Science museums and technical schools want to show how a humanoid robot is built and how its parts work. They need a museum exhibit on robot anatomy: a two-legged humanoid figure, covered on one half and open on the other, standing at the middle of a round console with nine stations. Each museum orders a single copy, with its own colours and lettering.

The figure turns its head, moves its arms and marches on the spot. Visitors of all ages stand round it with no glass between, so some will push it or reach under its feet. The stations show a touchscreen, turn counting, the robot's circuit, colour mixing, linkages, a large upright wheel, direct against geared turning, distance sensing and overlapping colours.

The exhibit runs all day indoors at 15 to 30 °C, on floors that aren't quite level. A stop must be in reach from both sides of the table, and the figure must not fall when power goes. Staff need locked access to the electrics, and must be able to change one station without taking the table off.

| Need | Target or limit |
|---|---|
| Yearly volume | 20 |
| Plan size | within a 1,350 mm circle |
| Overall height | at most 1,800 mm |
| Table height | 700 to 860 mm |
| Figure | 600 to 800 mm tall, 17 driven axes |
| Load in each hand | 50 g |
| Mass | at most 160 kg |
| Visitor's push on chest, face or wheel rim | 150 N, no lasting damage |
| Force on a hand under a moving foot | at most 75 N |
| Drink spilt round the figure's base | 1 litre, kept off the electrics |
| Locked access, 100 N pull at a corner | opens at most 3 mm |
| Supply | 220 V, 300 W running |

# The design

**What decides the design**

Two loads pull against each other. The figure must stand a 150 N push, yet its foot may press a hand with only 75 N. Twenty copies a year, each in its own colours, rule out moulds and dies.

**1. Nine places round one figure**

The pads are 200 mm square, on a radius of 440 mm, every 40°. Their inner corners stay 48 mm apart, and their outer corners lie 52 mm inside a 1,200 mm table. A table at the full 1,350 mm would only add weight and put the figure 75 mm further away. Table height is 780 mm. The pedestal rises from a well in the middle to 912 mm, so the feet show above the pads.

**2. Hold the figure by its back**

Bolting both feet down would be simple, but the figure could then only sway. Standing free, it would need balance control and would fall at a power cut. So a steel tube, the stay, rises behind the legs and carries the torso. The legs hang with their soles 4 mm above the cap. The stay is also the conduit: its 14 mm bore takes the 12 mm feed.

The worst case for the stay is a push on the face, 728 mm above its socket: 150 N × 0.728 m = 109 N m. A 20 × 3 tube has a section modulus of 597 mm³, which gives 183 MPa. S355 yields at 355 MPa. The price is sway: about 15 mm at the face, from the tube's bending alone.

**3. Let a trapped hand lift the figure**

A current limit alone can't protect a hand, as a nearly straight knee acts as a toggle. At 10° of bend the knee lies 12.5 mm off the line from hip to ankle, so 2 N m gives 160 N, and more as the leg straightens.

The stay's foot therefore runs on an upright ball guide and only rests on a rubber buffer. A sole that meets a hand lifts everything that moves, about 5.6 kg, or 55 N. The 45 mm stroke and the 4 mm gap cover anything up to 49 mm thick. The guide still carries sideways pushes.

**4. Seventeen joints from two servos**

Bus servos drive the metal brackets directly, with no belts. The ten leg axes use a 6 N m size, the other seven a 1.8 N m size. Each is limited to a third of its stall torque.

- Hip: about 0.8 kg at a mean 0.255 m, with the leg straight at 40°, needs 1.3 N m. The limit is 2.0.
- Shoulder: an arm of 0.3 kg at about 0.11 m, plus 50 g at 0.26 m, needs 0.45 N m. The limit is 0.6.

At hip and ankle two servos stand one behind the other on a cross bracket, so roll and pitch axes meet. Stacking them would lengthen the leg by a servo. Opposite the horn, a 3 × 8 × 3 flanged bearing carries the other cheek at 14 joints. The neck has a 25 × 37 × 7 bearing; the shoulder pitch hangs on its horn alone.

Apart from the turned neck bracket, the brackets are bent 5052 sheet, 2 mm, and 3 mm at roll yokes and cross brackets. Tongues on the back plate's flanges enter notches in the chest base and close the chest into a box. Printed nylon covers dress the right half.

**5. A drum that is frame first, skin second**

Two hoops, six posts and rails of 30 × 30 × 2 steel tube carry the load; the 1.5 mm drum skin closes it. A drum of plate without a frame would be cut open by the door, and would still need bars under the pedestal. Four levelling feet are set from inside. Against a push on the face (150 N × 1.554 m = 233 N m) they hold 125 kg × 9.81 × 0.265 m = 325 N m. Pulled as hard by someone who leans on the table's edge, 0.335 m outside the feet, the console tips under (325 − 233) / 0.335 = 275 N of his weight. So four M10 rods hold it to the floor, through sleeves in the lower rails. With 1,000 N on the edge, the far two share (233 + 335 − 325) / 0.53 = 458 N. Rods, nuts and washers come in the box and aren't drawn; the plugs must suit each museum's floor, and each museum has yet to be asked whether it may be drilled. The front pair lies 0.8 m inside the door, and that reach is to be tested.

The table is 12 mm acrylic on 18 mm plywood. Over 15 °C the acrylic grows by more than 1 mm across, so it lies on elastic adhesive. Six lugs take screws from outside, under the overhang.

**6. Stations that survive hands**

Shafts are 8 mm, each in two flanged 608 bearings; only the upright wheel's is 12 mm, in flanged 6901 bearings. The upright wheel gives a push the longest lever: 150 N on its rim, along the shaft, at a radius of 74 mm.

- Spoke, 14 × 8 mm: 150 × 55 / 149 = 55 MPa. Aluminium 5052 yields at 193 MPa.
- Shaft: at 8 mm, with a 6 mm clip groove, it would bear 150 × 74 / 21.2 = 523 MPa, too much for a sharp groove under repeated pushes. At 12 mm, with a 9 mm groove, it bears 150 × 74 / 71.6 = 155 MPa. Its hub is 20 mm, as a 14 mm one would keep only 1 mm of wall. The shafts are quenched and tempered 42CrMo4, which yields at about 900 MPa. The 8 mm ones need it: the same push on the rim of a 104 mm colour disc gives 150 × 52 / 21.2 = 368 MPa at the groove.

One handwheel turns its disc directly, the other through a 5:1 planetary reducer. Every station is screwed on from below, so it can be changed through the door.

**7. Drinks, power and stops**

The well's floor is a pan with a 30 mm upstand welded round its bore. Its ring is 22 mm deep between radii 164 and 311 mm and holds 4.5 litres, less than the plain 4.8 because of its corner and the walls that dip in. A V-ring closes the gap round the stay while the figure rests on its buffer. As a lifted figure raises it, the ring sits on a 12 mm collar, bonded to the cap round the stay's hole. A litre would lie only 8 mm deep on the cap, even if none ran off.

If all servos stall they take 10 × 4.1 + 7 × 2.2 = 56.4 A, so the 12 V supply gives 62.5 A. The feed has 4 × 2.5 mm² a pole. Each leg servo, each arm and the neck has its own fuse in the chest. Each lead that crosses a joint has a loop for it, and the feed hangs in a bow for the lift.

One latching stop button sits in the screen's side, the other across the table. Each opens the relay's coil circuit and switches off the servo supply. Mains passes a 30 mA leakage breaker, and frame and door are earthed.

**Making, at 20 a year**

- Frame: tube sawn or rolled to hoops, welded, painted. Joints are plain cuts or mitres.
- Skirt, well floor, cap: spun from sheet, so their corners are rounded, by 45 mm at the skirt and 6 mm at the other two.
- Brackets: laser-cut and bent, with bearing seats reamed after bending.
- Pads, bezel, colour and drive discs: milled acrylic. Walls: acrylic strip bent hot.
- Feet, stands, stay foot, neck collar: milled 6061. Shafts, hubs, neck bracket, cap collar: turned.
- Covers, head, hands: printed nylon. Visor and eyes: printed resin.
- Bought: servos, bearings, ball guide, reducer, monitor, supplies, locks, screws.

**Assembly and service**

1. Weld and paint the frame with its skin; fit plinth, feet, fan, speakers and the wired tray.
2. Screw in the well's pan.
3. Build the stations on the bench, screw them to the table, and set the table on whole.
4. Press the idler bearings into empty forks. Build the chest, screw it to the waist, add the stay, then legs and head.
5. Plug in the leads through the open chest; close the hatch, fit covers and arms.
6. Fit guide, buffers and stay foot to the column, and bond the cap and its collar. Lower the stay into its socket, lock it with two dog-point screws, and set the sole gap at the lower buffer. Then bond the pedestal's neck, which closes it.
7. Bolt the pedestal down, connect the feed, hang the door.
8. Test earth, both stop buttons and the lifting force.
9. In the museum, set four plugs in the floor by a template, stand the console over them and level it. Screw the rods into the plugs through the rails' sleeves, and tighten their nuts before any visitor comes near.

**Check against the brief**

- Volume, 20: met; no piece needs more than a simple form of its own. Paint, acrylic and label plates take each museum's colours and lettering.
- Plan, height, table: met, at 1,200, 1,615 and 780 mm.
- Figure: met, 699 mm and 17 axes.
- 50 g in each hand: the drives carry it, on the estimated arm mass. The fingers don't grip, so an object has to be tied on.
- Mass: estimated at 125 to 140 kg, under 160; to be weighed.
- Push on chest and face: the stay holds. To be tested are the chest's sheets, the ball guide under 114 N m, and the neck, where part of a 12 N m tilting moment still reaches the servo's shaft. How large a part has to be worked out first: all of it would put about 570 MPa on a 6 mm shaft, and the neck would need a second bearing.
- Push on the wheel: spoke and shaft hold, at 55 and 155 MPa; fatigue at the shaft's groove and the acrylic pad under the stand are to be tested. So is fatigue at the 8 mm shafts' grooves, which bear 368 MPa if a colour disc is pushed as hard. Their notched fatigue strength has to be calculated before that; if it is lower, these shafts must grow to 12 mm too.
- Hand under a foot: 55 N by weight, for anything up to 49 mm thick; to be tested with the guide's friction and the jolt of a moving foot. For anything thicker the need is missed: it takes the lift to its upper buffer, and then the knee's full force. A switch on the guide must cut the servos before that, through the stop circuit; a visitor who lifts the figure then stops the show. The height at which it opens, and how far the knee runs on after the cut, have to be worked out. The need is also missed if a lifted figure drops back on a hand: onto one 20 mm thick it falls up to 29 mm, and to stop that, 75 N would take 55 × 29 / (75 − 55) = 80 mm. The guide needs a damper for the way down.
- Spill at the base: met, 4.5 litres, while the figure rests on its buffer. A lifted figure raises the V-ring and opens the gap round the stay; the collar then keeps out what lies on the cap, with 4 mm to spare. Splashes, and what runs down the stay, are to be tested with the figure lifted.
- Door: estimated under 2 mm; to be tested.
- Changing one station: its screws are reached from inside. The screen's lie about 1 m from the door, and that reach is to be tested.
- 300 W: to be measured.
- All day at 15 to 30 °C: not shown yet. A fan airs the drum, but the heat in it and in the servos, and the servos' wear, must be calculated and then tried in a long run.
- Stops on both sides, and no fall at a power cut: met; the buttons lie 0.2 and 0.11 m inside the table's edge, and the stay needs no power. The servos have no brakes, so limbs sink until they hang or a sole rests on the cap.

Two weak spots stay open: the pads' holes aren't sealed, so a drink spilt on a station can reach its board, which needs a drip shield. None of the 17 driven axes has a stop of its own, only software limits; end stops must be added.

A third I count as a miss: fingers close to a joint feel more than 75 N, as 2 N m at 20 mm is 100 N. Guards, clear on the open half, must keep fingers out of every closing gap; what they take from the joints' travel, and what their weight adds to the drives' loads and to the 55 N under a foot, has to be worked out.

Still missing from the model below, and all hold up its release:

- lift switch
- finger guards
- lift damper
- drip shields over the stations' boards
- end stops for the driven axes

design.py (build123d, millimetres) builds the pieces and their assembly, and ends with product, the parts list, where each made piece names the folder of its shop programs. Its other words: bodies: what moves as one, the first standing still; joins: how the copies of a body hold; joints: a tree, each at 0 in the pose drawn; stops: copies that meet at the end of a range; loops: pins that close a linkage; couples: gears, screws, belts and cables; cables: drawn only; order: each copy with the way it comes from, and how far; show: about six seconds of the product at work; yearly: how many are made in a year; spec: the ratings, loads, sizes and flows of such a product; drives: what moves each axis; tools: tool points with their payload. Part 1 of 5:

FILE: design.py
"""Museum exhibit on robot anatomy: a half-covered 17-axis servo biped on a round console with nine stations."""
import math
from bisect import bisect
from functools import cache
from itertools import accumulate

from build123d import *


# ---- Console
TABLE_R, TABLE_Z, TOP_T, TABLE_EDGE, TOP_EDGE, APRON_PARTS = 600, 780, 12, 70, 2, 3
SUBTOP_T, SUBTOP_R, SUBTOP_BORE_R, WOOD_PILOT, PAD_CLEAR = 18, 586, 305, 3.5, 6
DRUM_R, SKIN_T, SKIRT_R, SKIRT_H, SKIRT_BORE_R = 554, 1.5, 45, 50, 470
PLINTH_R, PLINTH_W, PLINTH_H, PLINTH_Z = 510, 25, 50, 53
WELL_R, WELL_WALL, WELL_DEPTH, WELL_BORE_R, WELL_FLOOR_T, WELL_SCREW_X = 298, 5, 60, 146, 2, 137
WELL_PAN_R, WELL_RIM, WELL_CORNER, UPSTAND_R, UPSTAND_H, WELL_GAP = 313, 24, 6, 164, 30, 3  # the well's floor is a pan that holds 4.5 litres of spilt drink; wall and neck hang clear of it
LUG_R, LUG, LUG_COUNT = 570, (80, 28, 4), 6  # the table is screwed on from outside, under its overhang
CAP_R, CAP_H, CAP_Z, CAP_T, CAP_CORNER, NECK_R, NECK_T = 204, 66, 912, 2, 6, 175, 5
CAP_COLLAR_D, CAP_COLLAR_H = 28, 12  # round the stay's hole; a litre on the cap lies 8 deep
TUBE, TUBE_WALL, TUBE_CORNER, RING_Z = 30, 2, 3, 95  # welded frame
RIVET_NUT_D, RIVET_NUT_L = 7, 10  # flush M5 rivet nuts carry the threads in the tubes' walls
RAIL_X, POST_Y, SIDE_POST_X, BAR_Y = 265, 461, 536, 70
PAN_R, PAN_T, LEVELLER_X, RAIL_Y, SLEEVE_D = 530, 2, 300, 265, 18
ANCHOR_X, ANCHOR_BORE = 350, 13  # M10 rods pass the lower rails here, into plugs in the museum's floor
COLUMN_D, COLUMN_WALL, COLUMN_FOOT, COLUMN_HEAD_R, PLATE_T, COLUMN_BOLT = 60, 3, 180, 140, 8, 70
DOOR_HALF, DOOR_T, DOOR_GAP, DOOR_TOP = 25, 1.2, 3, 706
LOCK_AT, LOCK_Z, LOCK_D, LOCK_FLATS, CAM_T = 21.5, {"lower": 180, "upper": 630}, 19, 16, 3  # two 19 mm cam locks in double-D holes
RIB_W, RIB_T, RIB_HALF, RIB_Z, DOOR_BAR_AT = 20, 3, 23, (128, 681), 18.5  # two ribs and a bar between them stiffen the door's free edges
HINGE_D, HINGE_H, HINGE_Z, HINGE_OFF, HINGE_SCREWS = 12, 40, (180, 600), 7, [(15, -8), (15, -32)]
DOOR_STOP, DOOR_STOP_Z, DOOR_EARTH_AT, DOOR_EARTH_Z = (24, 380), 405, 20, 300
VENT_L, VENT_W, VENT_PITCH, VENT_Z, VENT_COUNT = 90, 5, 20, 610, 15
STOP_D, STOP_DEPTH, STOP_AT, STOP_ROOM, SCREEN_STOP_AT = 22, 45, (40, 490), 44, (55, 40)  # one stop button on the table behind the figure, one in the side of the screen
INLET_AT, INLET_Z, INLET_D, INLET_FLATS, INLET_DEPTH = 142, 180, 24, 22, 30  # azimuth from the screen; it sits in a double-D hole
TRAY_W, TRAY_D, TRAY_T, TRAY_LIP, TRAY_SCREW_X = 420, 560, 1.5, 20, 160
FAN_AT, FAN_PITCH, EARTH_AT = (0, -360), 71.5, (170, 370)
SPEAKER_AT, SPEAKER_PITCH, BAFFLE, BAFFLE_T, BAFFLE_R, BAFFLE_BORE, GRILLE_L, GRILLE_PITCH, GRILLE_COUNT = (120, 240), 62, 100, 6, 543, 64, 60, 10, 6  # azimuths from the screen
SUPPLY_AT, COMPUTER_AT, AMPLIFIER_AT, CONTROLLER_AT, DIN_AT = (115, -20), (-122, -150), (115, -215), (-122, 60), (0, 205)  # on the tray, the mains on its +x side
SUPPLY, COMPUTER, AMPLIFIER, DIN_L = (127, 250, 41), (125, 180, 45), (100, 70, 30), 320
DUCT, DUCT_AT, DUCT_WALL, DUCT_SLOT, DUCT_PITCH = (60, 380, 80), (-10, -60), 1.5, 10, 20
CLIP_R, CLIP_BORE, CLIP_WALL, CLIP_SCREW = 340, 16, 1.5, 16  # a ring of cable clips under the table, one between each two stations
STAY_D, STAY_WALL, STAY_BEND, STAY_Y, STAY_Z, SOLE_GAP = 20, 3, 50, 135, 432, 4  # the feed's steel conduit, midway behind the legs, carries the figure by its back
STAY_PLATE, STAY_PLATE_Z, STAY_PLATE_SCREWS, STAY_WAY, STAY_LOBE = (92, 74, 4), 453, (76, 58), 23, 60
STAY_FOOT, STAY_FOOT_Z, STAY_SOCKET, STAY_SEAT, DOG_HOLE, DOG_Z = (50, 50, 70), 756, 50, 20.1, 4.1, (9, 21)  # two dog-point screws hold the stay in its socket
LIFT = 45  # the stay only rests on a buffer: a hand under a sole lifts the figure so far, and bears no more than its weight
GUIDE_RAIL, GUIDE_RAIL_Z, GUIDE_PITCH, GUIDE_SEAT, GUIDE_POST_W, GUIDE_Y = (20, 160, 17.5), 814, 60, 9, 90, 74  # HGR20 rail
CARRIAGE, CARRIAGE_GAP, CARRIAGE_SCREWS = (44, 77.5, 30), 4.6, (32, 36)  # HGH20CA ball carriage
BUFFER_D, BUFFER_H, BUFFER_STUD, BUFFER_Y = 16, 10, 28, 113  # the lower buffer's stud sets the soles' gap
FEED_D, GLAND_D, GLAND_THREAD = 12, 20, 13

RING_R = DRUM_R - SKIN_T - TUBE / 2
FRAME_TOP = TABLE_Z - TOP_T - SUBTOP_T
SKIN_Z = PLINTH_Z + SKIRT_H
SPEAKER_Z = FRAME_TOP - TUBE - BAFFLE / 2
BAR_TOP = TABLE_Z - WELL_DEPTH - WELL_FLOOR_T
POST_L = FRAME_TOP - RING_Z - 2 * TUBE
COLUMN_L = CAP_Z - CAP_T - 2 * PLATE_T - BAR_TOP
PLINTH_MID_R = PLINTH_R - PLINTH_W / 2
RAIL_MITRE = round(math.degrees(math.asin(RAIL_Y / (RING_R - TUBE / 2))), 1)
RAIL_HALF = round(math.sqrt((RING_R - TUBE / 2) ** 2 - RAIL_Y ** 2) - 0.5, 1)

# ---- Stations; x runs to the visitor's right, y toward the figure, z = 0 is the top of the pad
STATIONS, STATION_R = 9, 440
PAD, PAD_T, PAD_CORNER, PAD_EDGE = 200, 20, 6, 3
PAD_DECK, PAD_POCKET, POCKET_CORNER, PAD_SCREW_X, OPENING, OPENING_CORNER = 12, 172, 8, 93, 144, 12
WINDOW_RIM, WINDOW_CORNER, BUSH_D, PAD_THREAD, BOARD_THREAD, POST_THREAD = 5, 4, 7, 16, 10, 14
PLUG_WAY, RANGER_WAY = (12, 6), (14, 24)  # ways that pass a 4-pole JST PH plug
ENCODER_WALL, ENCODER_RECESS, ENCODER_BUSH, ENCODER_SHAFT = 4, 19, 7, 15  # EC11
LABEL, LABEL_Y, SMALL_LABEL, SMALL_LABEL_AT, LABEL_T = (160, 52), -64, (98, 46), (30, -62), 1
DIAGRAM, DIAGRAM_AT = (150, 86), (0, 33)
SCREEN_TILT, WEDGE_W, WEDGE_FRONT, WEDGE_BACK, WEDGE_H, WEDGE_T, WEDGE_BASE_T = 33, 232, -65, 89, 40, 1.5, 5
BEZEL, BEZEL_CORNER, BEZEL_EDGE, SCREEN_WINDOW, SCREEN_CORNER = (252, 204, 20), 10, 3, (213, 160), 4  # the window clears the 211.2 x 158.4 of a 10.4 inch panel
MONITOR, VESA, MONITOR_SCREW_X = (226, 172, 16), 75, 70  # 10.4 inch panel with VESA 75 holes
SHAFT_D, CLIP_GROOVE, CLIP_T, GROOVE_W, PIN_D, END_PLAY = 8, 6, 0.7, 0.75, 3, 0.3  # DIN 6799 clips
SPINDLE_BEARING, IDLER_BEARING = (8, 12.5, 22, 7, 25, 1.5), (3, 5.6, 8, 3, 9.2, 0.6)  # bore, inner ring, outside, width, flange and its width: F608 and MF83
SPINDLE_SEAT, PAD_SEAT = SPINDLE_BEARING[2] - 0.01, SPINDLE_BEARING[2] - 0.05  # N7 in aluminium, 0.2% of strain in acrylic; flange and clip trap each bearing
HUB_D, HUB_FLANGE, HUB_L, HUB_FLANGE_T, HUB_PIN, HUB_CIRCLE = 14, 28, 12, 4, 4.5, 21
WHEEL_BEARING = (12, 18.6, 24, 6, 26.5, 1.5)  # F6901 for the upright wheel's heavier shaft; its rings are drawn to the balls' middle
WHEEL_SEAT = WHEEL_BEARING[2] - 0.01
WHEEL_CLIP_GROOVE, WHEEL_CLIP_D, WHEEL_CLIP_T, WHEEL_GROOVE_W = 9, 18.5, 1.1, 1.15
WHEEL_BOSS_D, WHEEL_BOSS_FLANGE, WHEEL_BOSS_CIRCLE = 20, 34, 27  # the upright wheel's hub
DISC_T, DISC_BORE, DISC_SOCKET, DISC_THREAD = 10, 8.1, 8, 9  # a disc is centred by its shaft's end and screwed on from behind
LEAD_IN, SEAT_LEAD_IN = 0.3, 0.5  # at the seats of idlers and spindles
SHAFT_FOOT, SHAFT_BEVEL, SHAFT_PLAY, HUB_BORE, ECCENTRIC_PIN = -17.5, 0.5, 0.02, SHAFT_D, 19  # the shafts slide into their bearings and hubs
COUNTER_AT, COUNTER_D, COUNTER_T, COUNTER_Z, CODE_R = (0, 22), 90, 5, 15, 41
BLOCK, BLOCK_AT, BLOCK_SCREW_X, BLOCK_DOT = (64, 34, 36), (0, 75), 26, 5
BLOCK_LEAD_AT = (0, 79)
READOUT, READOUT_AT, BUTTON_AT, BUTTON_D = (38, 30), (-66, -54), (-72, -79), 10
DISPLAY, DISPLAY_AT, DIAL_AT, DIAL_D, DIAL_H = (104, 80), (0, 20), [(-76, 26), (76, 26)], 40, 13
GUARD, GUARD_T, GUARD_CORNER, GUARD_POST_D, GUARD_POST_H, GUARD_POST_AT, GUARD_BAR = 196, 6, 12, 12, 58, 80, 6
CRANK_AT, CRANK_WHEEL_D, CRANK_Z, CRANK_ANGLES = [(36, -62), (-36, -62)], 58, 76, (120, -112)
THROW, ECCENTRIC_D, ROD_L, ROCKER_L, ROCKER_AT, LINK_T, PIVOT_D, PIVOT_L = 8, 32, 105, 28, [(64, 43), (-64, 43)], 5, 5, 6
INSERT_D, INSERT_L = 5, 4  # brass inserts take the pivots' threads
ECCENTRIC_TOP, ECCENTRIC_CAP_T, ECCENTRIC_SCREWS = PIVOT_L + LINK_T + 1, 2, [(-6, 16), (6, 16)]  # a cap keeps the rod on its eccentric
WHEEL_D, WHEEL_RIM, WHEEL_Z, WHEEL_AT, WHEEL_TURN, WHEEL_T = 160, 30, 118, (12, 0), -37, 8
SPOKE_W, SPOKE_FILLET = 14, 5
PANE_POST, PANE_POST_H, PANE_POST_AT, PANE, PANE_SCREW_Z = 12, 240, (80, 66), (176, 208, 4), (40, 190)
PANE_FOOT, PANE_FOOT_H, PANE_FOOT_SCREWS = (30, 84), 10, (37, 78)  # from front to back
DRIVE_AT, DRIVE_TURN, DRIVE_Z, DRIVE_DISC_D, HANDWHEEL_D = [(72, 66), (-34, 60)], -14, 92, 100, 80
DISC_EDGE, INDEX, INDEX_R = 3, (4, 10), 40
STAND_L, STAND_EYE, STAND_STEM, STAND_FOOT, STAND_FILLET, STAND_SCREWS, STAND_AT = 26, 38, 8, 8, 5.5, (26, 16), -28  # places along the shaft count from the disc's back
HANDWHEEL_AT, WHEEL_HUB_L = -72, 16
REDUCER_D, REDUCER_L, REDUCER_RATIO = 38, 20, 5
REDUCER_CIRCLE, REDUCER_THREAD, REDUCER_BELL, REDUCER_SOCKET, SHAFT_FLAT = 31, 9, 3.5, 12, 1  # the bell is centred on the bearing's flange
RANGER_BASE, RANGER_Y, UPRIGHT_X, UPRIGHT_W, UPRIGHT_T, PIVOT_Z, HEAD_SWING = (155, 52, 4), 56, -45, 24, 8, 120, 30
COLOUR_DISC_D, SPOT_D, SPOT_R, SPOTS, FILTER_PLAY = 104, 20, 35, 6, 0.2
COLOUR_DISCS = {"Blue": ((-32, -24), 15), "Yellow": ((38, -24), 29), "Pink": ((3, 35), 43)}  # place, underside; no finger enters the 4 between them

# ---- Boards: width, depth, and the pitches of their screws
BOARD_T, BOARD_CORNER, BOARD_HOLE, SPACER_H, STANDOFF_L = 1.6, 2, 3.2, 4, 8
CONTROLLER, DISTRIBUTOR, SENSOR_BOARD, EYE_BOARD = (150, 86, 140, 76), (92, 64, 82, 54), (56, 38, 48, 0), (46, 28, 0, 20)
SENSOR_BOARD_AT, DISTRIBUTOR_Z = (0, -39), 472
CONTROLLER_PLUGS = {"supply": (-66, 27), "relay": (-66, 14), "enable": (-66, 1), "fan": (-66, -11), "stop": (-66, -25), "figure": (66, 20), "stations": (66, 0), "computer": (66, -20)}
DISTRIBUTOR_PLUGS = {"right hip": (-27.5, -23), "right leg": (-10, -23), "left leg": (10, -23), "left hip": (27.5, -23), "right arm": (-26, 23), "neck": (-9, 23), "eyes": (9, 23), "left arm": (26, 23), "feed": (0, 3.5), "bus": (40, 0)}
FUSE_COVER, FUSE_COVER_WALL, FUSE_COVER_PITCH = (67, 33.6, 6), 1.2, 58
FEED_WINDOW, FEED_WINDOW_Y, FEED_PEGS = (31.2, 14.8), 4.3, [(-13.7, 6.5), (13.7, 6.5)]  # for the feed's 8-pole Mega-Fit header
SENSOR_PLUGS = {"in": (-8, 14), "out": (8, 14), "right": (-13, -14), "i2c": (0, -14), "left": (13, -14)}

# ---- Servos: width, length, thickness, axis to the near end, width over horn and idler, screw, screws in the horn, hole pitches in the far end, corner, stall torque, speed
LARGE = dict(name="Leg", w=40.2, l=61.1, t=41, nose=13.1, span=46, screw=2.5, horn_count=8, tail_holes=(16, 26), corner=5, peak=6, rpm=63)
SMALL = dict(name="Arm", w=32, l=50, t=32, nose=11.5, span=40, screw=2, horn_count=4, tail_holes=(14, 20), corner=4, peak=1.8, rpm=97)
HORN_D, HORN_T, HORN_CIRCLE, SERVO_HOLE_DEPTH = 22, 5, 16, 5.5
SIDE_HOLES, FACE_HOLES = (16, 27), (22, 33)  # small servo: distances from the axis; pitch and distance
PLUG_PITCH, PLUG_ALONG, PLUG_DEPTH = (12, 8), 21.5, 2  # bus sockets: a pair in the large servo's near end, a pair in each flank of the small one
IDLER_SET, IDLER_SPACER, IDLER_SEAT = 0.4, 2, IDLER_BEARING[2] - 0.01  # the idler bearing stands so far inside a light cheek; its seat is N7, and its flange and screw trap it
LEG_TAIL, ARM_TAIL = LARGE["l"] - LARGE["nose"], SMALL["l"] - SMALL["nose"]

# ---- Figure; heights above the sole, its left is +x
T, HEAVY_T = 2, 3  # brackets, bent on an inside radius of their thickness; the roll yokes and cross brackets are heavy
ANKLE_Z, KNEE_Z, HIP_Z, LEG_X = 55, 205, 342, 41
FOOT, FOOT_AT, FOOT_CORNER, FOOT_EDGE = (68, 108, 9), (10, 15), 8, 2
SOLE_T = 3  # soft rubber under each foot
YOKE_W, YOKE_SCREWS, SOLE_SCREWS, ROLL_SERVO_Y = 25, (12, 34), (12, 66), 44
CROSS_W, CROSS_FRONT, CROSS_BACK, CROSS_SLIT_PITCH, SLIT_W = 37, -25, 63, 26, 2.5
CHEEK_R, SHIN_FRONT, SHIN_WEB, SHIN_SLOT, SHIN_SLOT_Z = 14, -25, (-1, -87), (29, 13), (-20, -44, -68)
WAIST_W, WAIST_FRONT, WAIST_TOP, WAIST_LAP, WAIST_WINDOW, WAIST_WINDOW_Z, WAIST_SLIT_X = 106, -20, 456, 414, (29, 13), (410, 434), 27
CHEST_W, APRON_Z, APRON_SCREWS, BACK_Z, BACK_TOP, FLANGE_Z, FLANGE_FRONT = 108, 446, (96, 451), 393, 553, (418, 506), -15
BACK_SCREWS = [(x, 404) for x in (-42, -8, 8, 42)]
CHEST_WAY, HATCH_TOP, HATCH_SCREW_Z = (84, 448, 504), 507, 499  # the opening behind the hatch, through which plugs and fuses are reached: width, from, to
TONGUE_L, TONGUE_W, TONGUE_Z, TONGUE_CORNER = 6.8, 12, 484, 0.5  # a tongue on each flange of the back plate holds the chest's front up and down, and closes the chest into a box
NOTCH_DEPTH, NOTCH_PLAY = 2.6, 0.3  # the tongues' notches in the chest base, behind the hatch
SHOULDER_X, SHOULDER_Z, ARM_X, ARM_Z, SHOULDER_H, SHOULDER_R = 43, 528, 91, 505, 36, 15
UPPER_ARM, ELBOW_R, ELBOW_WEB, HAND_SCREW_X, ARM_RING_Z, ARM_SLIT_Z = 110, 12, 24, 8, -45, -60
NECK_Z = 556
NECK_TUBE_D, NECK_TUBE_BORE, NECK_TUBE_H, NECK_PILOT, NECK_SHOULDER, NECK_SCREW_Z = 24, 20.5, 54, 3, (27.5, 4.3, 5.8), (30, 46)  # the shoulder: across, from, to
NECK_BEARING = (25, 28.8, 37, 7)  # 6805: bore, inner ring, outside, width; it keeps a push on the head off the servo's shaft
NECK_JOURNAL, NECK_SEAT, NECK_LIP, NECK_BOSS = NECK_BEARING[0] - 0.01, NECK_BEARING[2] - 0.01, 34, (45, 8)
NECK_FLANGE, NECK_SPACERS = [(15, 37), (28, -18), (8, -23)], [(-21.5, -14.5), (21.5, -14.5)]  # half of the collar's outline
HEAD_SOCKET_D, HEAD_SOCKET_Z, HEAD_SOCKET_FLAT, HEAD_WEB = 33, (22, 57), 17.5, (-18, 10, 4)  # two level webs carry the socket: from, to, thickness
LINER_T = 1  # closes the hatch's slots from behind
HEAD_YAW, ARM_OUT = 24, {"left": 9, "right": 22}
YOKE_H = ANKLE_Z - FOOT[2] - SOLE_T
WAIST_Z = HIP_Z + YOKE_H
YOKE_FRONT = CROSS_FRONT - IDLER_SPACER - IDLER_BEARING[3] + IDLER_BEARING[5]
YOKE_BACK = ROLL_SERVO_Y + LARGE["span"] / 2 + HEAVY_T
LEG_HALF, ARM_HALF = LARGE["span"] / 2 + T, SMALL["span"] / 2 + T
THIGH, SHIN = HIP_Z - KNEE_Z, KNEE_Z - ANKLE_Z
SHELF_Z = SHOULDER_Z - SMALL["w"] / 2
NECK_COLLAR_Z = NECK_Z - (SMALL["span"] - SMALL["t"]) / 2

# ---- Skins, as rows of height, x from and to, y from and to, and fullness in front and behind (2 is an ellipse)
WALL = 2
HEAD_ROWS = [(7, -27, 27, -42, 15, 2, 2), (15, -33, 33, -52, 19, 2, 2), (30, -40, 40, -64, 26, 2, 2), (50, -47, 47, -75, 33, 2, 2), (72, -49, 49, -79, 35, 2, 2), (88, -47, 47, -75, 31, 2, 2), (143, -42, 42, -61, 13, 2, 2)]
HEAD_DOME, VISOR_Y, HEAD_SEAM_Y, HEAD_SCREWS = 52, -59, 11, (62, 72)
EAR_D, EAR_AT, EAR_X, EAR_H = 62, (-21, 74), 38, 11
EYE_X, EYE_Z, EYE_W, EYE_H, EYE_BOARD_Y = 16, 73, 25, 18, -50.5
EYE_LAMP_Z = EYE_Z + EYE_H / 2
CHEST_ROWS = [(380, -55, 55, -30, 49, 6, 8), (395, -58, 58, -33, 50, 6, 8), (430, -60, 60, -37, 50, 6, 8), (480, -60, 60, -39, 50, 6, 8), (512, -60, 60, -37, 50, 6, 8), (540, -60, 60, -31, 49, 6, 8), (561, -59, 59, -27, 48, 6, 8)]
BREAST_ROWS = [(470, -62, 62, -41, 48, 6, 6), (490, -62, 62, -43, 48, 6, 6), (505, -62, 62, -41, 48, 6, 6), (520, -58, 58, -31, 48, 6, 6)]
CHEST_SEAM_Y, CHEST_HEM, CODPIECE_W, COLLAR_R, CHEST_SEAT = 11, 392, 26, 27, CHEST_W / 2 + 3.5
CHEST_SCREWS = {"front": [(-4, 440), (-4, 490)], "back": [(25, 440), (25, 490)]}
THIGH_ROWS = [(-118, -28, 28, -26, 27, 6, 6), (-85, -28, 28, -27, 28, 6, 6), (-50, -28, 28, -26, 27, 6, 6), (20, -28, 28, -25, 26, 6, 6)]
SHIN_ROWS = [(-170, -28, 28, -30, 21, 6, 5), (-105, -29, 29, -32, 22, 6, 5), (-55, -29, 29, -32, 25, 5, 4), (-20, -28, 28, -30, 24, 6, 5), (20, -28, 28, -29, 23, 6, 5)]
THIGH_SCREWS = {"front": [(-7, -26), (-7, -72)], "back": [(7, -72), (7, -26)]}
SHIN_SCREWS = {"front": [(-8, -30), (-8, -122)], "back": [(7, -50), (7, -122)]}
UPPER_ARM_ROWS = [(-70, -19, 19, -22, 22, 7, 7), (-35, -19, 19, -23, 23, 7, 7), (0, -19, 19, -22, 22, 7, 7), (15, -19, 19, -22, 22, 7, 7)]
FOREARM_ROWS = [(-96, -12, 17, -15, 15, 3, 3), (-70, -18, 21, -17, 17, 3, 3), (-42, -23, 24, -18, 18, 4, 4), (-20, -25, 25, -17, 17, 6, 6), (16, -25, 25, -16, 16, 6, 6)]
RIGHT_HAND_ROWS = [(-164, -5, 4, -13, 13, 3, 3), (-146, -2, 11, -19, 19, 3, 3), (-124, -5, 15, -20, 20, 3, 3), (-106, -10, 17, -17, 17, 3, 3), (-96, -12, 17, -15, 15, 3, 3)]
RIGHT_THUMB_ROWS = [(-150, -18, -9, -20, -11, 2, 2), (-132, -18, -7, -23, -12, 2, 2), (-116, -13, 0, -21, -8, 2, 2), (-102, -6, 6, -12, -2, 2, 2)]
LEFT_HAND_ROWS = [(-158, 0, 6, -10, 10, 3, 3), (-142, -1, 10, -16, 16, 3, 3), (-120, -2, 13, -18, 18, 3, 3), (-98, 1, 13, -13, 13, 3, 3), (-70, 0, 13, -11, 11, 4, 4), (-52, -1, 13, -11, 11, 4, 4), (-37, -11, 13, -12, 12, 5, 5), (-24, -13, 13, -12, 12, 5, 5)]
LEFT_THUMB_ROWS = [(-138, -8, -1, -18, -10, 2, 2), (-120, -10, 0, -21, -11, 2, 2), (-108, -4, 6, -17, -7, 2, 2), (-98, 3, 10, -9, -2, 2, 2)]
KNUCKLE_Z, FINGER_PITCH, FINGER_GAP, WRIST_Z = -128, 9, 1.2, -96
CURL_R, CURL_T, CURL_W, LEFT_CURL_AT, RIGHT_CURL_AT = 15, 4, 15, (-12, -158), (-10, -142)  # the middle fingers' tips curl inward about these centres

UP, DOWN = (Align.CENTER, Align.CENTER, Align.MIN), (Align.CENTER, Align.CENTER, Align.MAX)
CLEAR = {2: 2.4, 2.5: 2.9, 3: 3.4, 4: 4.5, 5: 5.5, 8: 9}  # clearance holes
HEAD_WAY = 15  # lets the head of an M8 through a tube's near wall
CLINCH_D, CLINCH_M4_D, STUD_D = 4.2, 5.4, 5  # holes for clinch nuts, standoffs and studs
PANEL_PLAY, FLATS_PLAY = 0.4, 0.3  # round a threaded bush in its panel, and across its flats
BOOT_STRETCH, V_RING_STRETCH = 1.5, 1  # their bores are so much smaller than what they grip
WASHER_T = 0.8
PILOT, TAPPING_CLEAR = 2.3, 3.2  # for the tapping screws of 2.9
FRONT = Plane((0, 0, 0), x_dir=(1, 0, 0), z_dir=(0, -1, 0))  # sketches in x and z; its normal is -y
SIDE = Plane.YZ  # sketches in y and z; its normal is +x


# ---- Patterns and shared features
def grid(dx, dy, at=(0, 0)):
    return sorted({(at[0] + i * dx / 2, at[1] + j * dy / 2) for i in (-1, 1) for j in (-1, 1)})


def polar(r, angle, at=(0, 0)):
    return at[0] + r * math.cos(math.radians(angle)), at[1] + r * math.sin(math.radians(angle))


def circle_of(r, count, start=0, at=(0, 0)):
    return [polar(r, start + 360 * k / count, at) for k in range(count)]


def rounds(points, d):
    with BuildSketch() as s:
        with Locations(*points):
            Circle(d / 2)
    return s.sketch


def boxes(points, w, h, r=0, turn=0):
    with BuildSketch() as s:
        with Locations(*points):
            RectangleRounded(w, h, r, rotation=turn) if r else Rectangle(w, h, rotation=turn)
    return s.sketch


def shape(points, r=0):
    with BuildSketch() as s:
        with BuildLine():
            Polyline(*points, close=True)
        make_face()
        if r:
            fillet(s.vertices(), r)
    return s.sketch


def double_d(d, flats):
    with BuildSketch() as s:
        Circle(d / 2)
        Rectangle(flats, d, mode=Mode.INTERSECT)
    return s.sketch


def grow(plane, sketch, start, end, mode=Mode.ADD):
    """Extrudes the sketch from start to end along the plane's normal."""
    extrude(plane.offset(start) * sketch, amount=end - start, dir=plane.z_dir, mode=mode)


def cut(plane, sketch, start=-1300, end=1300):
    grow(plane, sketch, start, end, Mode.SUBTRACT)


def trim(plane, sketch):
    grow(plane, sketch, -1300, 1300, Mode.INTERSECT)


def folded(points, t=T):
    """The section of a bent sheet whose outside runs anticlockwise through the points."""
    outside = [Vector(*q) for q in points]
    left = [Vector(0, 0, 1).cross(b - a).normalized() for a, b in zip(outside, outside[1:])]
    inside = [q + (m + n) * (t / (1 + m.dot(n))) for q, m, n in zip(outside, [left[0], *left], [*left, left[-1]])]
    with BuildSketch() as s:
        add(shape([*outside, *inside[::-1]]))
        for corners, r in ((inside, t), (outside, 2 * t)):
            fillet([s.vertices().sort_by_distance(q)[0] for q in corners[1:-1]], r)
    return s.sketch


def lever(corners, eye, r, more=()):
    """An outline that leaves the first corner, runs anticlockwise round the eye on tangents, and ends at the last corner."""
    def touch(p, way):
        dx, dy = p[0] - eye[0], p[1] - eye[1]
        return math.degrees(math.atan2(dy, dx) + way * math.acos(r / math.hypot(dx, dy)))
    a, b = touch(corners[0], 1), touch(corners[-1], -1)
    with BuildSketch() as s:
        with BuildLine():
            Polyline(polar(r, a, eye), *corners, polar(r, b, eye))
            CenterArc(eye, r, a, (b - a) % 360)
        make_face()
    return s.sketch


def horn_holes(servo, at=(0, 0), count=8):
    """The ring of holes for a horn's screws, round the seat of an idler bearing."""
    with BuildSketch() as s:
        with Locations(at):
            Circle(IDLER_SEAT / 2)
            with PolarLocations(HORN_CIRCLE / 2, count):
                Circle(CLEAR[servo["screw"]] / 2)
    return s.sketch


def mouths(part, d, axis, ends=(0, -1)):
    """The outer edges of the bores of that diameter along an axis."""
    rims = part.edges().filter_by(GeomType.CIRCLE).filter_by(lambda e: abs(2 * e.radius - d) < 1e-3 and abs(e.normal().dot(axis.direction)) > 0.99).group_by(axis)
    return [e for k in ends for e in rims[k]]


def tube_section(w=TUBE, h=TUBE):
    with BuildSketch() as s:
        RectangleRounded(w, h, TUBE_CORNER)
        RectangleRounded(w - 2 * TUBE_WALL, h - 2 * TUBE_WALL, TUBE_CORNER - TUBE_WALL, mode=Mode.SUBTRACT)
    return s.sketch


def section(z, x0, x1, y0, y1, front, back):
    """A smooth level outline, from an ellipse to nearly square."""
    def point(t):
        c, s, n = math.cos(t), math.sin(t), back if math.sin(t) > 0 else front
        r = (abs(c) ** n + abs(s) ** n) ** (-1 / n)
        return Vector((x0 + x1 + (x1 - x0) * r * c) / 2, (y0 + y1 + (y1 - y0) * r * s) / 2, z)
    count = 16 if max(front, back) < 2.5 else 32
    return Wire([Edge.make_spline([point(2 * math.pi * k / count) for k in range(count)], periodic=True, parameters=list(range(count + 1)))])


def even(rows, count):
    """Rows at even steps, on curves that pass through the given ones and never overshoot them."""
    steps = [math.hypot(b[0] - a[0], max(abs(v - u) for u, v in zip(a[1:5], b[1:5]))) for a, b in zip(rows, rows[1:])]
    rates = [[(v - u) / h for u, v in zip(a, b)] for a, b, h in zip(rows, rows[1:], steps)]
    slopes = [rates[0], *([2 * p * q / (p + q) if p * q > 0 else 0 for p, q in zip(a, b)] for a, b in zip(rates, rates[1:])), rates[-1]]
    run, out = [0, *accumulate(steps)], []
    for i in range(count):
        k = min(bisect(run, s := run[-1] * i / (count - 1)) - 1, len(steps) - 1)
        t, h = (s - run[k]) / steps[k], steps[k]
        out.append([(1 + 2 * t) * (1 - t) ** 2 * a + t * (1 - t) ** 2 * h * p + t * t * (3 - 2 * t) * b + t * t * (t - 1) * h * q for a, b, p, q in zip(rows[k], rows[k + 1], slopes[k], slopes[k + 1])])
    return out


def closing(row, inner, depth, dome):
    """Rows that round off the end of a skin over that depth: a dome, or a flat with a round edge."""
    out = []
    for angle in range(84 if dome else 90, -1, -14 if dome else -15):
        f, rise = math.cos(math.radians(angle)), math.sin(math.radians(angle))
        z = row[0] + depth * (1 - rise)
        x0, x1, y0, y1 = (u + (v - u) * (z - row[0]) / (inner[0] - row[0]) for u, v in zip(row[1:5], inner[1:5]))
        dx, dy = ((x1 - x0) / 2, (y1 - y0) / 2) if dome else (abs(depth), abs(depth))
        out.append((z, x0 + dx * (1 - f), x1 - dx * (1 - f), y0 + dy * (1 - f), y1 - dy * (1 - f), *row[5:]))
    return out


@cache
def _skin(rows, wall, top, bottom, dome, count):
    rows = [(z, x0 + wall, x1 - wall, y0 + wall, y1 - wall, *n) for z, x0, x1, y0, y1, *n in rows]
    for end, inner, closed in ((0, 1, bottom), (-1, -2, top)):
        f = wall / abs(rows[inner][0] - rows[end][0]) * (1 if closed else -1)
        rows[end] = tuple(u + (v - u) * f for u, v in zip(rows[end], rows[inner]))
    if bottom:
        rows = closing(rows[0], rows[1], bottom - wall, dome) + rows[1:]
    if top:
        rows = rows[:-1] + closing(rows[-1], rows[-2], wall - top, dome)[::-1]
    return Solid.make_loft([section(*row) for row in even(rows, count)])


def skin(rows, wall=0, top=0, bottom=0, dome=False, count=12):
    """A smooth body through the rows, its ends rounded over top and bottom; with a wall, the room inside it."""
    return _skin(tuple(rows), wall, top, bottom, dome, count)


# ---- The figure's links
def foot_outline():
    with BuildSketch() as s:
        Rectangle(*FOOT[:2])
        chamfer(s.vertices(), FOOT_CORNER)
    return s.sketch


def make_foot():
    with BuildPart() as p:
        grow(Plane.XY, foot_outline(), 0, FOOT[2])
        chamfer(p.edges().group_by(Axis.Z)[-1], FOOT_EDGE)
        cut(Plane.XY, rounds(grid(*SOLE_SCREWS, (-FOOT_AT[0], 0)), 3))
    return p.part


def make_sole():
    with BuildPart() as p:
        grow(Plane.XY, foot_outline(), 0, SOLE_T)
    return p.part


def make_roll_yoke():
    """About the crossing of the roll and pitch axes, its web up."""
    r = YOKE_W / 2
    with BuildPart() as p:
        grow(SIDE, folded([(YOKE_BACK, -r), (YOKE_BACK, YOKE_H), (YOKE_FRONT, YOKE_H), (YOKE_FRONT, -r)], HEAVY_T), -r, r)
        trim(FRONT, lever([(-r, YOKE_H + 1), (r, YOKE_H + 1)], (0, 0), r))
        cut(FRONT, horn_holes(LARGE))
        cut(Plane.XY, rounds([q for pitches in (YOKE_SCREWS, SOLE_SCREWS) for q in grid(*pitches, (0, FOOT_AT[1]))], CLEAR[3]))
        chamfer(mouths(p, IDLER_SEAT, Axis.Y), LEAD_IN)
    return p.part


def make_cross_bracket():
    """Carries the pitch servo and the roll servo behind it by their far ends, and the roll axis's idler in front."""
    low, half = -LEG_TAIL - HEAVY_T, CROSS_W / 2
    with BuildPart() as p:
        grow(SIDE, folded([(CROSS_FRONT, 13), (CROSS_FRONT, low), (CROSS_BACK, low)], HEAVY_T), -half, half)
        for side in (1, -1):
            cut(FRONT, shape([(side * half, 5), (side * half, 13), (side * (half - 8), 13)]))
        cut(FRONT, rounds([(0, 0)], 3))
        cut(FRONT, boxes([(0, -32)], SLIT_W, 16, 1) + boxes(grid(CROSS_SLIT_PITCH, 0, (0, -34)), SLIT_W, 12, 1))
        cut(Plane.XY, rounds(grid(*LARGE["tail_holes"][::-1]) + grid(*LARGE["tail_holes"], (0, ROLL_SERVO_Y)), CLEAR[2.5]))
    return p.part


def make_thigh_cheek():
    """About the hip's pitch axis; two stand on the knee servo."""
    low = LEG_TAIL - THIGH
    with BuildPart() as p:
        grow(FRONT, folded([(0.5, low), (LEG_HALF, low), (LEG_HALF, CHEEK_R)]), -CHEEK_R, CHEEK_R)
        trim(SIDE, lever([(CHEEK_R, low - 1), (-CHEEK_R, low - 1)], (0, 0), CHEEK_R))
        cut(SIDE, horn_holes(LARGE))
        cut(SIDE, rounds(THIGH_SCREWS["front"] + THIGH_SCREWS["back"], 2))
        cut(Plane.XY, rounds(grid(0, LARGE["tail_holes"][0], (LARGE["tail_holes"][1] / 2, 0)), CLEAR[2.5]))
        chamfer(mouths(p, IDLER_SEAT, Axis.X, [-1]), LEAD_IN)
    return p.part


def make_shin():
    """A channel about the knee's axis, with three windows in its web."""
    top, low = SHIN_WEB
    edge = SHIN_FRONT + 2 * T + 1
    with BuildPart() as p:
        grow(Plane.XY, folded([(-LEG_HALF, CHEEK_R), (-LEG_HALF, SHIN_FRONT), (LEG_HALF, SHIN_FRONT), (LEG_HALF, CHEEK_R)]), -SHIN - CHEEK_R, CHEEK_R)
        with BuildSketch(SIDE):
            add(shape([(SHIN_FRONT - 1, top), (SHIN_FRONT - 1, low), (edge, low), (-CHEEK_R, low - 18), (0, low - 18), (0, 0), (-CHEEK_R / 2, CHEEK_R / 2), (edge, top)]))
            with Locations((0, -SHIN / 2)):
                SlotCenterToCenter(SHIN, 2 * CHEEK_R, rotation=90)
        extrude(amount=LEG_HALF, both=True, mode=Mode.INTERSECT)
        for z in (0, -SHIN):
            cut(SIDE, horn_holes(LARGE, (0, z)))
        cut(SIDE, rounds(SHIN_SCREWS["front"] + SHIN_SCREWS["back"], 2))
        cut(FRONT, boxes([(0, z) for z in SHIN_SLOT_Z], *SHIN_SLOT, 1.5))
        chamfer(mouths(p, IDLER_SEAT, Axis.X), LEAD_IN)
    return p.part


def hip_screws():
    return [q for side in (1, -1) for q in grid(*YOKE_SCREWS, (side * LEG_X, FOOT_AT[1]))]


def hatch_screws(*heights):
    return [q for z in heights for q in grid(APRON_SCREWS[0], 0, (0, z))]


def chest_way(low, high):
    return boxes([(0, (low + high) / 2)], CHEST_WAY[0], high - low, 3)


def make_waist():
    back = ARM_TAIL + 2 * T
    with BuildPart() as p:
        grow(SIDE, folded([(WAIST_FRONT, WAIST_TOP), (WAIST_FRONT, WAIST_Z), (back, WAIST_Z), (back, WAIST_LAP)]), -WAIST_W / 2, WAIST_W / 2)
        cut(FRONT, boxes([(0, z) for z in WAIST_WINDOW_Z], *WAIST_WINDOW, 1.5), 0)
        cut(FRONT, boxes(grid(2 * WAIST_SLIT_X, 0, (0, 421)), 3, 46, 1.4), 0)
        cut(FRONT, chest_way(CHEST_WAY[1], CHEST_WAY[2]) + rounds(hatch_screws(APRON_SCREWS[1]), CLINCH_D), 0)
        cut(FRONT, rounds(BACK_SCREWS, CLEAR[3]), -100, 0)
        cut(Plane.XY, rounds(hip_screws(), CLINCH_D))
        cut(Plane.XY, boxes([(0, 20)], 42, 22, 5))  # passes the plugs of the legs' leads
    return p.part


def servo_seats():
    """Where the neck and shoulder servos' far ends are screwed to the back plate."""
    across, along = SMALL["tail_holes"]
    return [*grid(across, along, (0, NECK_Z - SMALL["span"] / 2)), *(q for side in (1, -1) for q in grid(along, across, (side * SHOULDER_X, SHOULDER_Z)))]


def fuse_cover_screws(height=0):
    return grid(FUSE_COVER_PITCH, 0, (0, height))


def make_back_plate():
    half, y = CHEST_W / 2, ARM_TAIL + T
    ear, top = SHOULDER_X + 14, SHOULDER_Z + 18
    with BuildPart() as p:
        grow(Plane.XY, folded([(half, FLANGE_FRONT), (half, y), (-half, y), (-half, FLANGE_FRONT)]), *FLANGE_Z)
        for x in (-half, half - T):
            grow(SIDE, boxes([(FLANGE_FRONT, TONGUE_Z)], 2 * TONGUE_L, TONGUE_W, TONGUE_CORNER), x, x + T)
        side = [(half - 2 * T - 3, BACK_Z), (half - 2 * T - 3, FLANGE_Z[1] + 4), (ear, FLANGE_Z[1] + 8), (ear, top), (ear - 9, top), (ear - 11, top - 5), (34, top - 5), (30, BACK_TOP)]
        grow(FRONT, shape([*side, *((-x, z) for x, z in reversed(side))]), -y, -ARM_TAIL)
        cut(FRONT, rounds(servo_seats(), CLEAR[2]))
        cut(FRONT, rounds(BACK_SCREWS, CLINCH_D))
        cut(FRONT, rounds(grid(*DISTRIBUTOR[2:], (0, DISTRIBUTOR_Z)) + fuse_cover_screws(DISTRIBUTOR_Z), CLINCH_D))
        cut(FRONT, rounds(grid(*STAY_PLATE_SCREWS, (0, STAY_PLATE_Z)), CLINCH_M4_D))
        cut(FRONT, rounds([(0, STAY_Z)], STAY_D))
        cut(SIDE, rounds(CHEST_SCREWS["front"] + CHEST_SCREWS["back"], 2))
    return p.part


def shelf_screws():
    return [q for side in (1, -1) for q in grid(SMALL["tail_holes"][1], 0, (side * (SHOULDER_X), SIDE_HOLES[0]))]


def make_chest_base():
    """The shelf under the shoulder servos, and the frame of the hatch."""
    front = WAIST_FRONT - T
    with BuildPart() as p:
        grow(SIDE, folded([(ARM_TAIL - 3, SHELF_Z), (front, SHELF_Z), (front, APRON_Z)]), -CHEST_W / 2, CHEST_W / 2)
        grow(Plane.XY, boxes([(0, SIDE_HOLES[0] + 3)], 2 * SHOULDER_X + 29, 20, 4), SHELF_Z - T, SHELF_Z)
        cut(FRONT, chest_way(APRON_Z - 10, CHEST_WAY[2]), 0)
        cut(FRONT, boxes(grid(CHEST_W, 0, (0, TONGUE_Z)), 2 * NOTCH_DEPTH, TONGUE_W + NOTCH_PLAY), 0)
        cut(FRONT, rounds(hatch_screws(APRON_SCREWS[1]), CLEAR[3]) + rounds(hatch_screws(HATCH_SCREW_Z), CLINCH_D), 0)
        cut(Plane.XY, rounds(shelf_screws(), CLEAR[2]) + rounds(NECK_SPACERS, CLEAR[3]))
        cut(Plane.XY, boxes([(0, 12)], 56, 30, 3))  # for the leads to arms and head
    return p.part


def make_chest_hatch():
    """The slotted plate before the distribution board; it lies in x and y, and y is the height."""
    with BuildPart() as p:
        with BuildSketch():
            add(boxes([(0, (APRON_Z + HATCH_TOP) / 2)], CHEST_W, HATCH_TOP - APRON_Z, 2))
            add(boxes([(0, 462 + 8 * k) for k in range(3)], 66, 3, 1.4), mode=Mode.SUBTRACT)
            add(boxes([(0, HATCH_SCREW_Z)], 80, 4, 1.5), mode=Mode.SUBTRACT)
            add(boxes(grid(92, 0, (0, 483)), 6, 10, 1.5) + boxes(grid(92, 0, (0, 464)), 3, 10, 1.4), mode=Mode.SUBTRACT)
            add(rounds(hatch_screws(APRON_SCREWS[1], HATCH_SCREW_Z), CLEAR[3]), mode=Mode.SUBTRACT)
        extrude(amount=T)
    return p.part


def make_hatch_liner():
    width, low, high = CHEST_WAY
    with BuildPart() as p:
        grow(Plane.XY, boxes([(0, (low + high) / 2)], width - 1, high - low - 1, 3), 0, LINER_T)
    return p.part


def make_fuse_cover():
    """Stands on the distribution board, over all that is live ahead of the fuses."""
    (w, d, h), wall = FUSE_COVER, FUSE_COVER_WALL
    with BuildPart() as p:
        grow(Plane.XY, boxes([(0, 0)], w, d, 2), 0, h)
        cut(Plane.XY, boxes([(0, 0)], w - 2 * wall, d - 2 * wall, 2 - wall), 0, h - wall)
        grow(Plane.XY, boxes([(0, FEED_WINDOW_Y)], *(v + 2 * wall for v in FEED_WINDOW), wall) + rounds(fuse_cover_screws(), 7.5), 0, h)
        cut(Plane.XY, boxes([(0, FEED_WINDOW_Y)], *FEED_WINDOW) + rounds(fuse_cover_screws(), CLEAR[3]))
    return p.part


STAY_BORE, STAY_END = STAY_D - 2 * STAY_WALL, STAY_FOOT[2] - STAY_SOCKET
STAY_RISE, STAY_REACH = CAP_Z + SOLE_GAP + STAY_Z - STAY_FOOT_Z - STAY_END, STAY_Y - ARM_TAIL - T - STAY_PLATE[2]
STAY_FOOT_FRONT = GUIDE_Y + CARRIAGE[2] - STAY_Y


def make_stay():
    """About its lower end."""
    with BuildPart() as p:
        with BuildLine(SIDE) as path:
            FilletPolyline((0, 0), (0, STAY_RISE), (-STAY_REACH, STAY_RISE), radius=STAY_BEND)
        with BuildSketch():
            Circle(STAY_D / 2)
            Circle(STAY_BORE / 2, mode=Mode.SUBTRACT)
        sweep(path=path.line)
        cut(SIDE, rounds([(0, z) for z in DOG_Z], DOG_HOLE), 0)
    return p.part


def make_stay_foot():
    """About the stay's axis: the socket above, the gland's thread below, the carriage in front."""
    w, d, h = STAY_FOOT
    with BuildPart() as p:
        grow(Plane.XY, boxes([(0, STAY_FOOT_FRONT + d / 2)], w, d), 0, h)
        cut(Plane.XY, rounds([(0, 0)], STAY_BORE))
        cut(Plane.XY, rounds([(0, 0)], STAY_SEAT), STAY_END)
        chamfer(mouths(p, STAY_SEAT, Axis.Z, [-1]), SEAT_LEAD_IN)
        cut(Plane.XY, rounds([(0, 0)], GLAND_D), 0, GLAND_THREAD)  # M20 x 1.5
        cut(FRONT, rounds(grid(*CARRIAGE_SCREWS, (0, h / 2)), CLEAR[5]))
        cut(SIDE, rounds([(0, STAY_END + z) for z in DOG_Z], 6), 0)
    return p.part


def make_stay_plate():
    with BuildPart() as p:
        grow(Plane.XY, boxes([(0, 0)], *STAY_PLATE[:2], 6), 0, STAY_PLATE[2])
        cut(Plane.XY, rounds([(0, STAY_Z - STAY_PLATE_Z)], STAY_BORE + 1) + rounds(grid(*STAY_PLATE_SCREWS), CLEAR[4]))  # the end bush passes, and grips in the tube
    return p.part


def make_shoulder_bracket():
    """About the face of the shoulder's pitch horn; the roll axis lies further out and lower."""
    eye, half = (ARM_X - SHOULDER_X - SMALL["span"] / 2, ARM_Z - SHOULDER_Z), SHOULDER_H / 2
    with BuildPart() as p:
        grow(Plane.XY, folded([(50, ARM_HALF), (0, ARM_HALF), (0, -ARM_HALF), (50, -ARM_HALF)]), -50, half)
        trim(FRONT, lever([(2 * T + 1, -half), (-1, -half), (-1, half), (2 * T + 4, half)], eye, SHOULDER_R))
        cut(FRONT, horn_holes(SMALL, eye))
        cut(SIDE, horn_holes(SMALL, count=4), -1, T)
        chamfer(mouths(p, IDLER_SEAT, Axis.Y), LEAD_IN)
    return p.part


def make_arm_cheek():
    """About the shoulder's roll axis; two stand on the elbow servo and hold the roll servo between them."""
    half, low, y = SMALL["w"] / 2, ARM_TAIL - UPPER_ARM, SMALL["t"] / 2 + T
    with BuildPart() as p:
        grow(SIDE, folded([(0.5, low), (y, low), (y, 9)]), -half, half)
        fillet(p.edges().filter_by(Axis.Y).group_by(Axis.Z)[-1], 3)
        cut(FRONT, boxes([(0, 20)], HORN_D + 1.5, 40 + HORN_D + 1.5, HORN_D / 2))
        cut(FRONT, rounds(grid(FACE_HOLES[0], 0, (0, -FACE_HOLES[1])) + circle_of(HORN_CIRCLE / 2, 6, at=(0, ARM_RING_Z)), CLEAR[2]))
        cut(FRONT, boxes([(0, ARM_SLIT_Z)], SLIT_W, 8, 1))
        cut(Plane.XY, rounds(grid(SMALL["tail_holes"][1], 0, (0, SMALL["tail_holes"][0] / 2)), CLEAR[2]))
    return p.part


def make_elbow_yoke():
    with BuildPart() as p:
        grow(FRONT, folded([(-ARM_HALF, ELBOW_R), (-ARM_HALF, -ELBOW_WEB), (ARM_HALF, -ELBOW_WEB), (ARM_HALF, ELBOW_R)]), -ELBOW_R, ELBOW_R)
        trim(SIDE, lever([(ELBOW_R, -ELBOW_WEB - 1), (-ELBOW_R, -ELBOW_WEB - 1)], (0, 0), ELBOW_R))
        cut(SIDE, horn_holes(SMALL))
        cut(Plane.XY, rounds(grid(2 * HAND_SCREW_X, 0), TAPPING_CLEAR))
        chamfer(mouths(p, IDLER_SEAT, Axis.X), LEAD_IN)
    return p.part


def neck_screws():
    return [(0, z) for z in NECK_SCREW_Z]


def make_neck_bracket():
    """A cup that is centred on the neck's horn and runs in the collar's bearing; the head's socket slides over it."""
    shoulder, low, high = NECK_SHOULDER
    with BuildPart() as p:
        grow(Plane.XY, rounds([(0, 0)], NECK_JOURNAL), -NECK_PILOT, low)
        grow(Plane.XY, rounds([(0, 0)], shoulder), low, high)
        grow(Plane.XY, rounds([(0, 0)], NECK_TUBE_D), high, NECK_TUBE_H)
        chamfer(mouths(p, NECK_JOURNAL, Axis.Z, [0]) + mouths(p, NECK_TUBE_D, Axis.Z, [-1]), LEAD_IN)
        cut(Plane.XY, rounds([(0, 0)], HORN_D + 0.1), -NECK_PILOT, 0)
        cut(Plane.XY, rounds([(0, 0)], NECK_TUBE_BORE), HEAVY_T)
        cut(Plane.XY, rounds(circle_of(HORN_CIRCLE / 2, SMALL["horn_count"]), CLEAR[2]))
        cut(FRONT, rounds(neck_screws(), 3), -NECK_TUBE_D, 0)
    return p.part


def collar_screws():
    return grid(FACE_HOLES[0], 0, (0, FACE_HOLES[1]))


def collar_outline():
    return shape([*((-x, y) for x, y in NECK_FLANGE), *reversed(NECK_FLANGE)], 4)

def make_neck_collar():
    """Lies on the neck's servo and on two spacers, and holds the neck's bearing."""
    d, h = NECK_BOSS
    with BuildPart() as p:
        grow(Plane.XY, collar_outline(), 0, HEAVY_T)
        Cylinder(d / 2, h, align=UP)
        cut(Plane.XY, rounds([(0, 0)], NECK_LIP) + rounds(collar_screws(), CLEAR[2]) + rounds(NECK_SPACERS, CLEAR[3]))
        cut(Plane.XY, rounds([(0, 0)], NECK_SEAT), h - NECK_BEARING[3])
        chamfer(mouths(p, NECK_SEAT, Axis.Z, [-1]), LEAD_IN)
    return p.part


# ---- Head, about the face of the neck's horn
def head_skin(wall=0):
    return skin(HEAD_ROWS, wall, top=HEAD_DOME, dome=True, count=22)


def eye_outline(more=0):
    with BuildSketch() as s:
        with Locations(*grid(2 * EYE_X, 0, (0, EYE_Z))):
            Ellipse(EYE_W / 2 + more, EYE_H + more)
        with Locations((0, EYE_Z - more)):
            Rectangle(100, 50, align=(Align.CENTER, Align.MAX), mode=Mode.SUBTRACT)
    return s.sketch


def head_screws():
    return grid(HEAD_SCREWS[0], 0, (0, HEAD_SCREWS[1]))


def eye_board_screws():
    return grid(*EYE_BOARD[2:], (0, EYE_LAMP_Z))


@cache
def head_shell():
    """The whole head, hollow, with its ear seats, bulkhead, webs and bosses."""
    front, back, web = HEAD_WEB
    with BuildPart() as room:
        add(head_skin(WALL + 0.5))
        cut(FRONT, boxes([(0, 70)], 200, 200), -VISOR_Y - WALL)
        for side in (1, -1):
            cut(SIDE, rounds([EAR_AT], EAR_D + 6), side * (EAR_X - WALL), side * 60)
            cut(FRONT, boxes([(side * (HEAD_SCREWS[0] / 2 + 10), HEAD_SCREWS[1])], 30, 10, 4), -60, 12 - HEAD_SEAM_Y)
        cut(FRONT, boxes([(0, HEAD_SOCKET_Z[0] + web / 2), (0, HEAD_SOCKET_Z[1] - web / 2)], 120, web), -back, -front)
        cut(FRONT, rounds(eye_board_screws(), 7), -EYE_BOARD_Y, -VISOR_Y)
    with BuildPart() as p:
        add(head_skin())
        add(room.part, mode=Mode.SUBTRACT)
        for side in (1, -1):
            cut(SIDE, rounds([EAR_AT], EAR_D + 2), side * EAR_X, side * 60)
    return p.part


def make_face_shell():
    with BuildPart() as p:
        add(head_shell())
        grow(FRONT, boxes([(0, 70)], 200, 200), -HEAD_SEAM_Y, -VISOR_Y, Mode.INTERSECT)
        cut(FRONT, rounds(head_screws(), PILOT), -HEAD_SEAM_Y, 10 - HEAD_SEAM_Y)
        grow(Plane.XY, rounds([(0, 0)], HEAD_SOCKET_D) + boxes([(0, HEAD_SOCKET_FLAT / 2)], 8, HEAD_SOCKET_FLAT), *HEAD_SOCKET_Z)
        cut(Plane.XY, rounds([(0, 0)], NECK_TUBE_D + 0.3), HEAD_SOCKET_Z[0], NECK_TUBE_H)
        chamfer(mouths(p, NECK_TUBE_D + 0.3, Axis.Z, [0]), SEAT_LEAD_IN)
        cut(Plane.XY, rounds([(0, 0)], NECK_TUBE_BORE), *HEAD_SOCKET_Z)
        cut(FRONT, rounds(neck_screws(), CLEAR[3]), -HEAD_SOCKET_FLAT, 0)
        cut(FRONT, rounds(eye_board_screws(), PILOT), 45)
        cut(FRONT, rounds(grid(2 * EYE_X, 0, (0, EYE_LAMP_Z)), 9), 45)  # for the eyes' lamps
        cut(FRONT, rounds([(0, 45)], 20), 45)  # lets the powder out
    return p.part


def make_head_back():
    with BuildPart() as p:
        add(head_shell())
        cut(FRONT, boxes([(0, 70)], 200, 200), -HEAD_SEAM_Y)
        cut(FRONT, rounds(head_screws(), TAPPING_CLEAR))
        cut(FRONT, rounds(head_screws(), 6.5), -60, -HEAD_SEAM_Y - WALL)
    return p.part


def make_visor():
    with BuildPart() as p:
        add(head_skin())
        add(head_skin(WALL + 0.5), mode=Mode.SUBTRACT)
        grow(FRONT, boxes([(0, 70)], 200, 200), -VISOR_Y, 100, Mode.INTERSECT)
        cut(FRONT, eye_outline(0.3))
    return p.part


def make_eye_lens():
    """Both eyes: light guides that reach from the bulkhead to the visor's face."""
    with BuildPart() as p:
        grow(FRONT, eye_outline(), -VISOR_Y, 100)
        add(head_skin(), mode=Mode.INTERSECT)
        grow(FRONT, boxes([(0, EYE_Z + 2)], 2 * EYE_X, 4), -VISOR_Y, WALL - VISOR_Y)
    return p.part


def make_ear():
    with BuildPart() as p:
        with BuildSketch(Plane.XZ):
            with BuildLine():
                Polyline((0, EAR_H), (0, 0), (EAR_D / 2, 0), (EAR_D / 2, 2.5))
                TangentArc((0, EAR_H), (EAR_D / 2, 2.5), tangent=(1, 0))
            make_face()
        revolve(axis=Axis.Z)
        cut(Plane.XY, rounds([(0, 0)], EAR_D - 24), 0, 4)
    return p.part


# ---- Covers of the right half
def half_shell(shell, half, seam, screws, seat, hole):
    """The front or back shell of a cover, with counterbored holes in the sides that have a seat."""
    with BuildPart() as p:
        add(shell)
        cut(FRONT, boxes([(0, 0)], 400, 1400), *((-200, 0.1 - seam) if half == "front" else (-0.1 - seam, 200)))
        for x, points in zip(seat, screws):
            cut(SIDE, rounds(points, hole), 0, 2 * x)
            cut(SIDE, rounds(points, hole + 2.6), x, 2 * x)
    return p.part


@cache
def chest_shell():
    with BuildPart() as breast:
        add(skin(BREAST_ROWS, count=7))
        with BuildSketch(FRONT):
            with BuildLine():
                Polyline((-50, 506), (-50, 525), (10, 525), (10, 477), (0, 477))
                TangentArc((0, 477), (-50, 506), tangent=(-1, 0))
            make_face()
        extrude(amount=100, mode=Mode.INTERSECT)
    with BuildPart() as room:
        add(skin(CHEST_ROWS, WALL, top=8, count=30))
        cut(SIDE, rounds(CHEST_SCREWS["front"] + CHEST_SCREWS["back"], 9), -CHEST_W / 2, -80)
    with BuildPart() as crease:
        grow(FRONT, boxes([(-50, 425)], 26, 3, 1.4, turn=-52), 10, 80)
        add(skin(CHEST_ROWS, 0.8, top=8, count=30), mode=Mode.SUBTRACT)
    with BuildPart() as p:
        add(skin(CHEST_ROWS, top=8, count=30))
        add(crease.part, mode=Mode.SUBTRACT)
        add(breast.part)
        add(room.part, mode=Mode.SUBTRACT)
        trim(FRONT, shape([(0, 570), (-70, 570), (-70, CHEST_HEM), (-CODPIECE_W - 2, CHEST_HEM), (-CODPIECE_W + 3, 381), (0, 381)]))
        cut(FRONT, boxes([(0, 380)], 200, 2 * (CHEST_HEM - 380)), -100, 15)
        cut(Plane.XY, rounds([(0, 0)], 2 * COLLAR_R), 548, 570)
        cut(SIDE, boxes([(14, SHOULDER_Z)], 58, 42, 4) + boxes([(27, SHOULDER_Z + 18)], 18, 20, 3), -50, -80)
        cut(FRONT, boxes([(-43, 450)], 28, 3.5, 1.7, turn=-52), 20, 80)
        cut(FRONT, boxes([(0, 522)], 20, 3, 1.4) + boxes([(0, 515)], 12, 2.5, 1.2), 20, 80)
        cut(FRONT, rounds([(0, STAY_Z)], STAY_D + 10), -80, -30)  # round the stay and its weld
    return p.part


def chest_cover(half):
    return half_shell(chest_shell(), half, CHEST_SEAM_Y, [CHEST_SCREWS[half]], [-CHEST_SEAT], CLEAR[2])


def make_chest_cover():
    return chest_cover("front")


def make_back_cover():
    return chest_cover("back")


def leg_cover(shell, half, screws):
    """Two screws on the outer side, one on the inner."""
    return half_shell(shell, half, 0, [screws[half], screws[half][:1]], [-LEG_HALF - WALL, LEG_HALF + WALL], CLEAR[2])


@cache
def thigh_shell():
    low = THIGH_ROWS[0][0]
    with BuildPart() as p:
        add(skin(THIGH_ROWS, count=6))
        cut(Plane.XY, boxes([(0, 0.7)], 2 * LEG_HALF, 47.4, 7))
        trim(SIDE, lever([(19, -55), (30, -76), (30, low - 1), (-30, low - 1), (-30, -62), (-19, -45)], (0, 0), 17))
        cut(FRONT, boxes([(0, -12)], 2 * LEG_HALF - 1, 100, 3), 0)
        cut(FRONT, boxes([(0, -26)], 2 * LEG_HALF - 1, 102, 3), -60, 0)
        cut(SIDE, rounds([(0, 0)], HORN_D + 1))
    return p.part


def make_thigh_cover():
    return leg_cover(thigh_shell(), "front", THIGH_SCREWS)


def make_thigh_back_cover():
    return leg_cover(thigh_shell(), "back", THIGH_SCREWS)
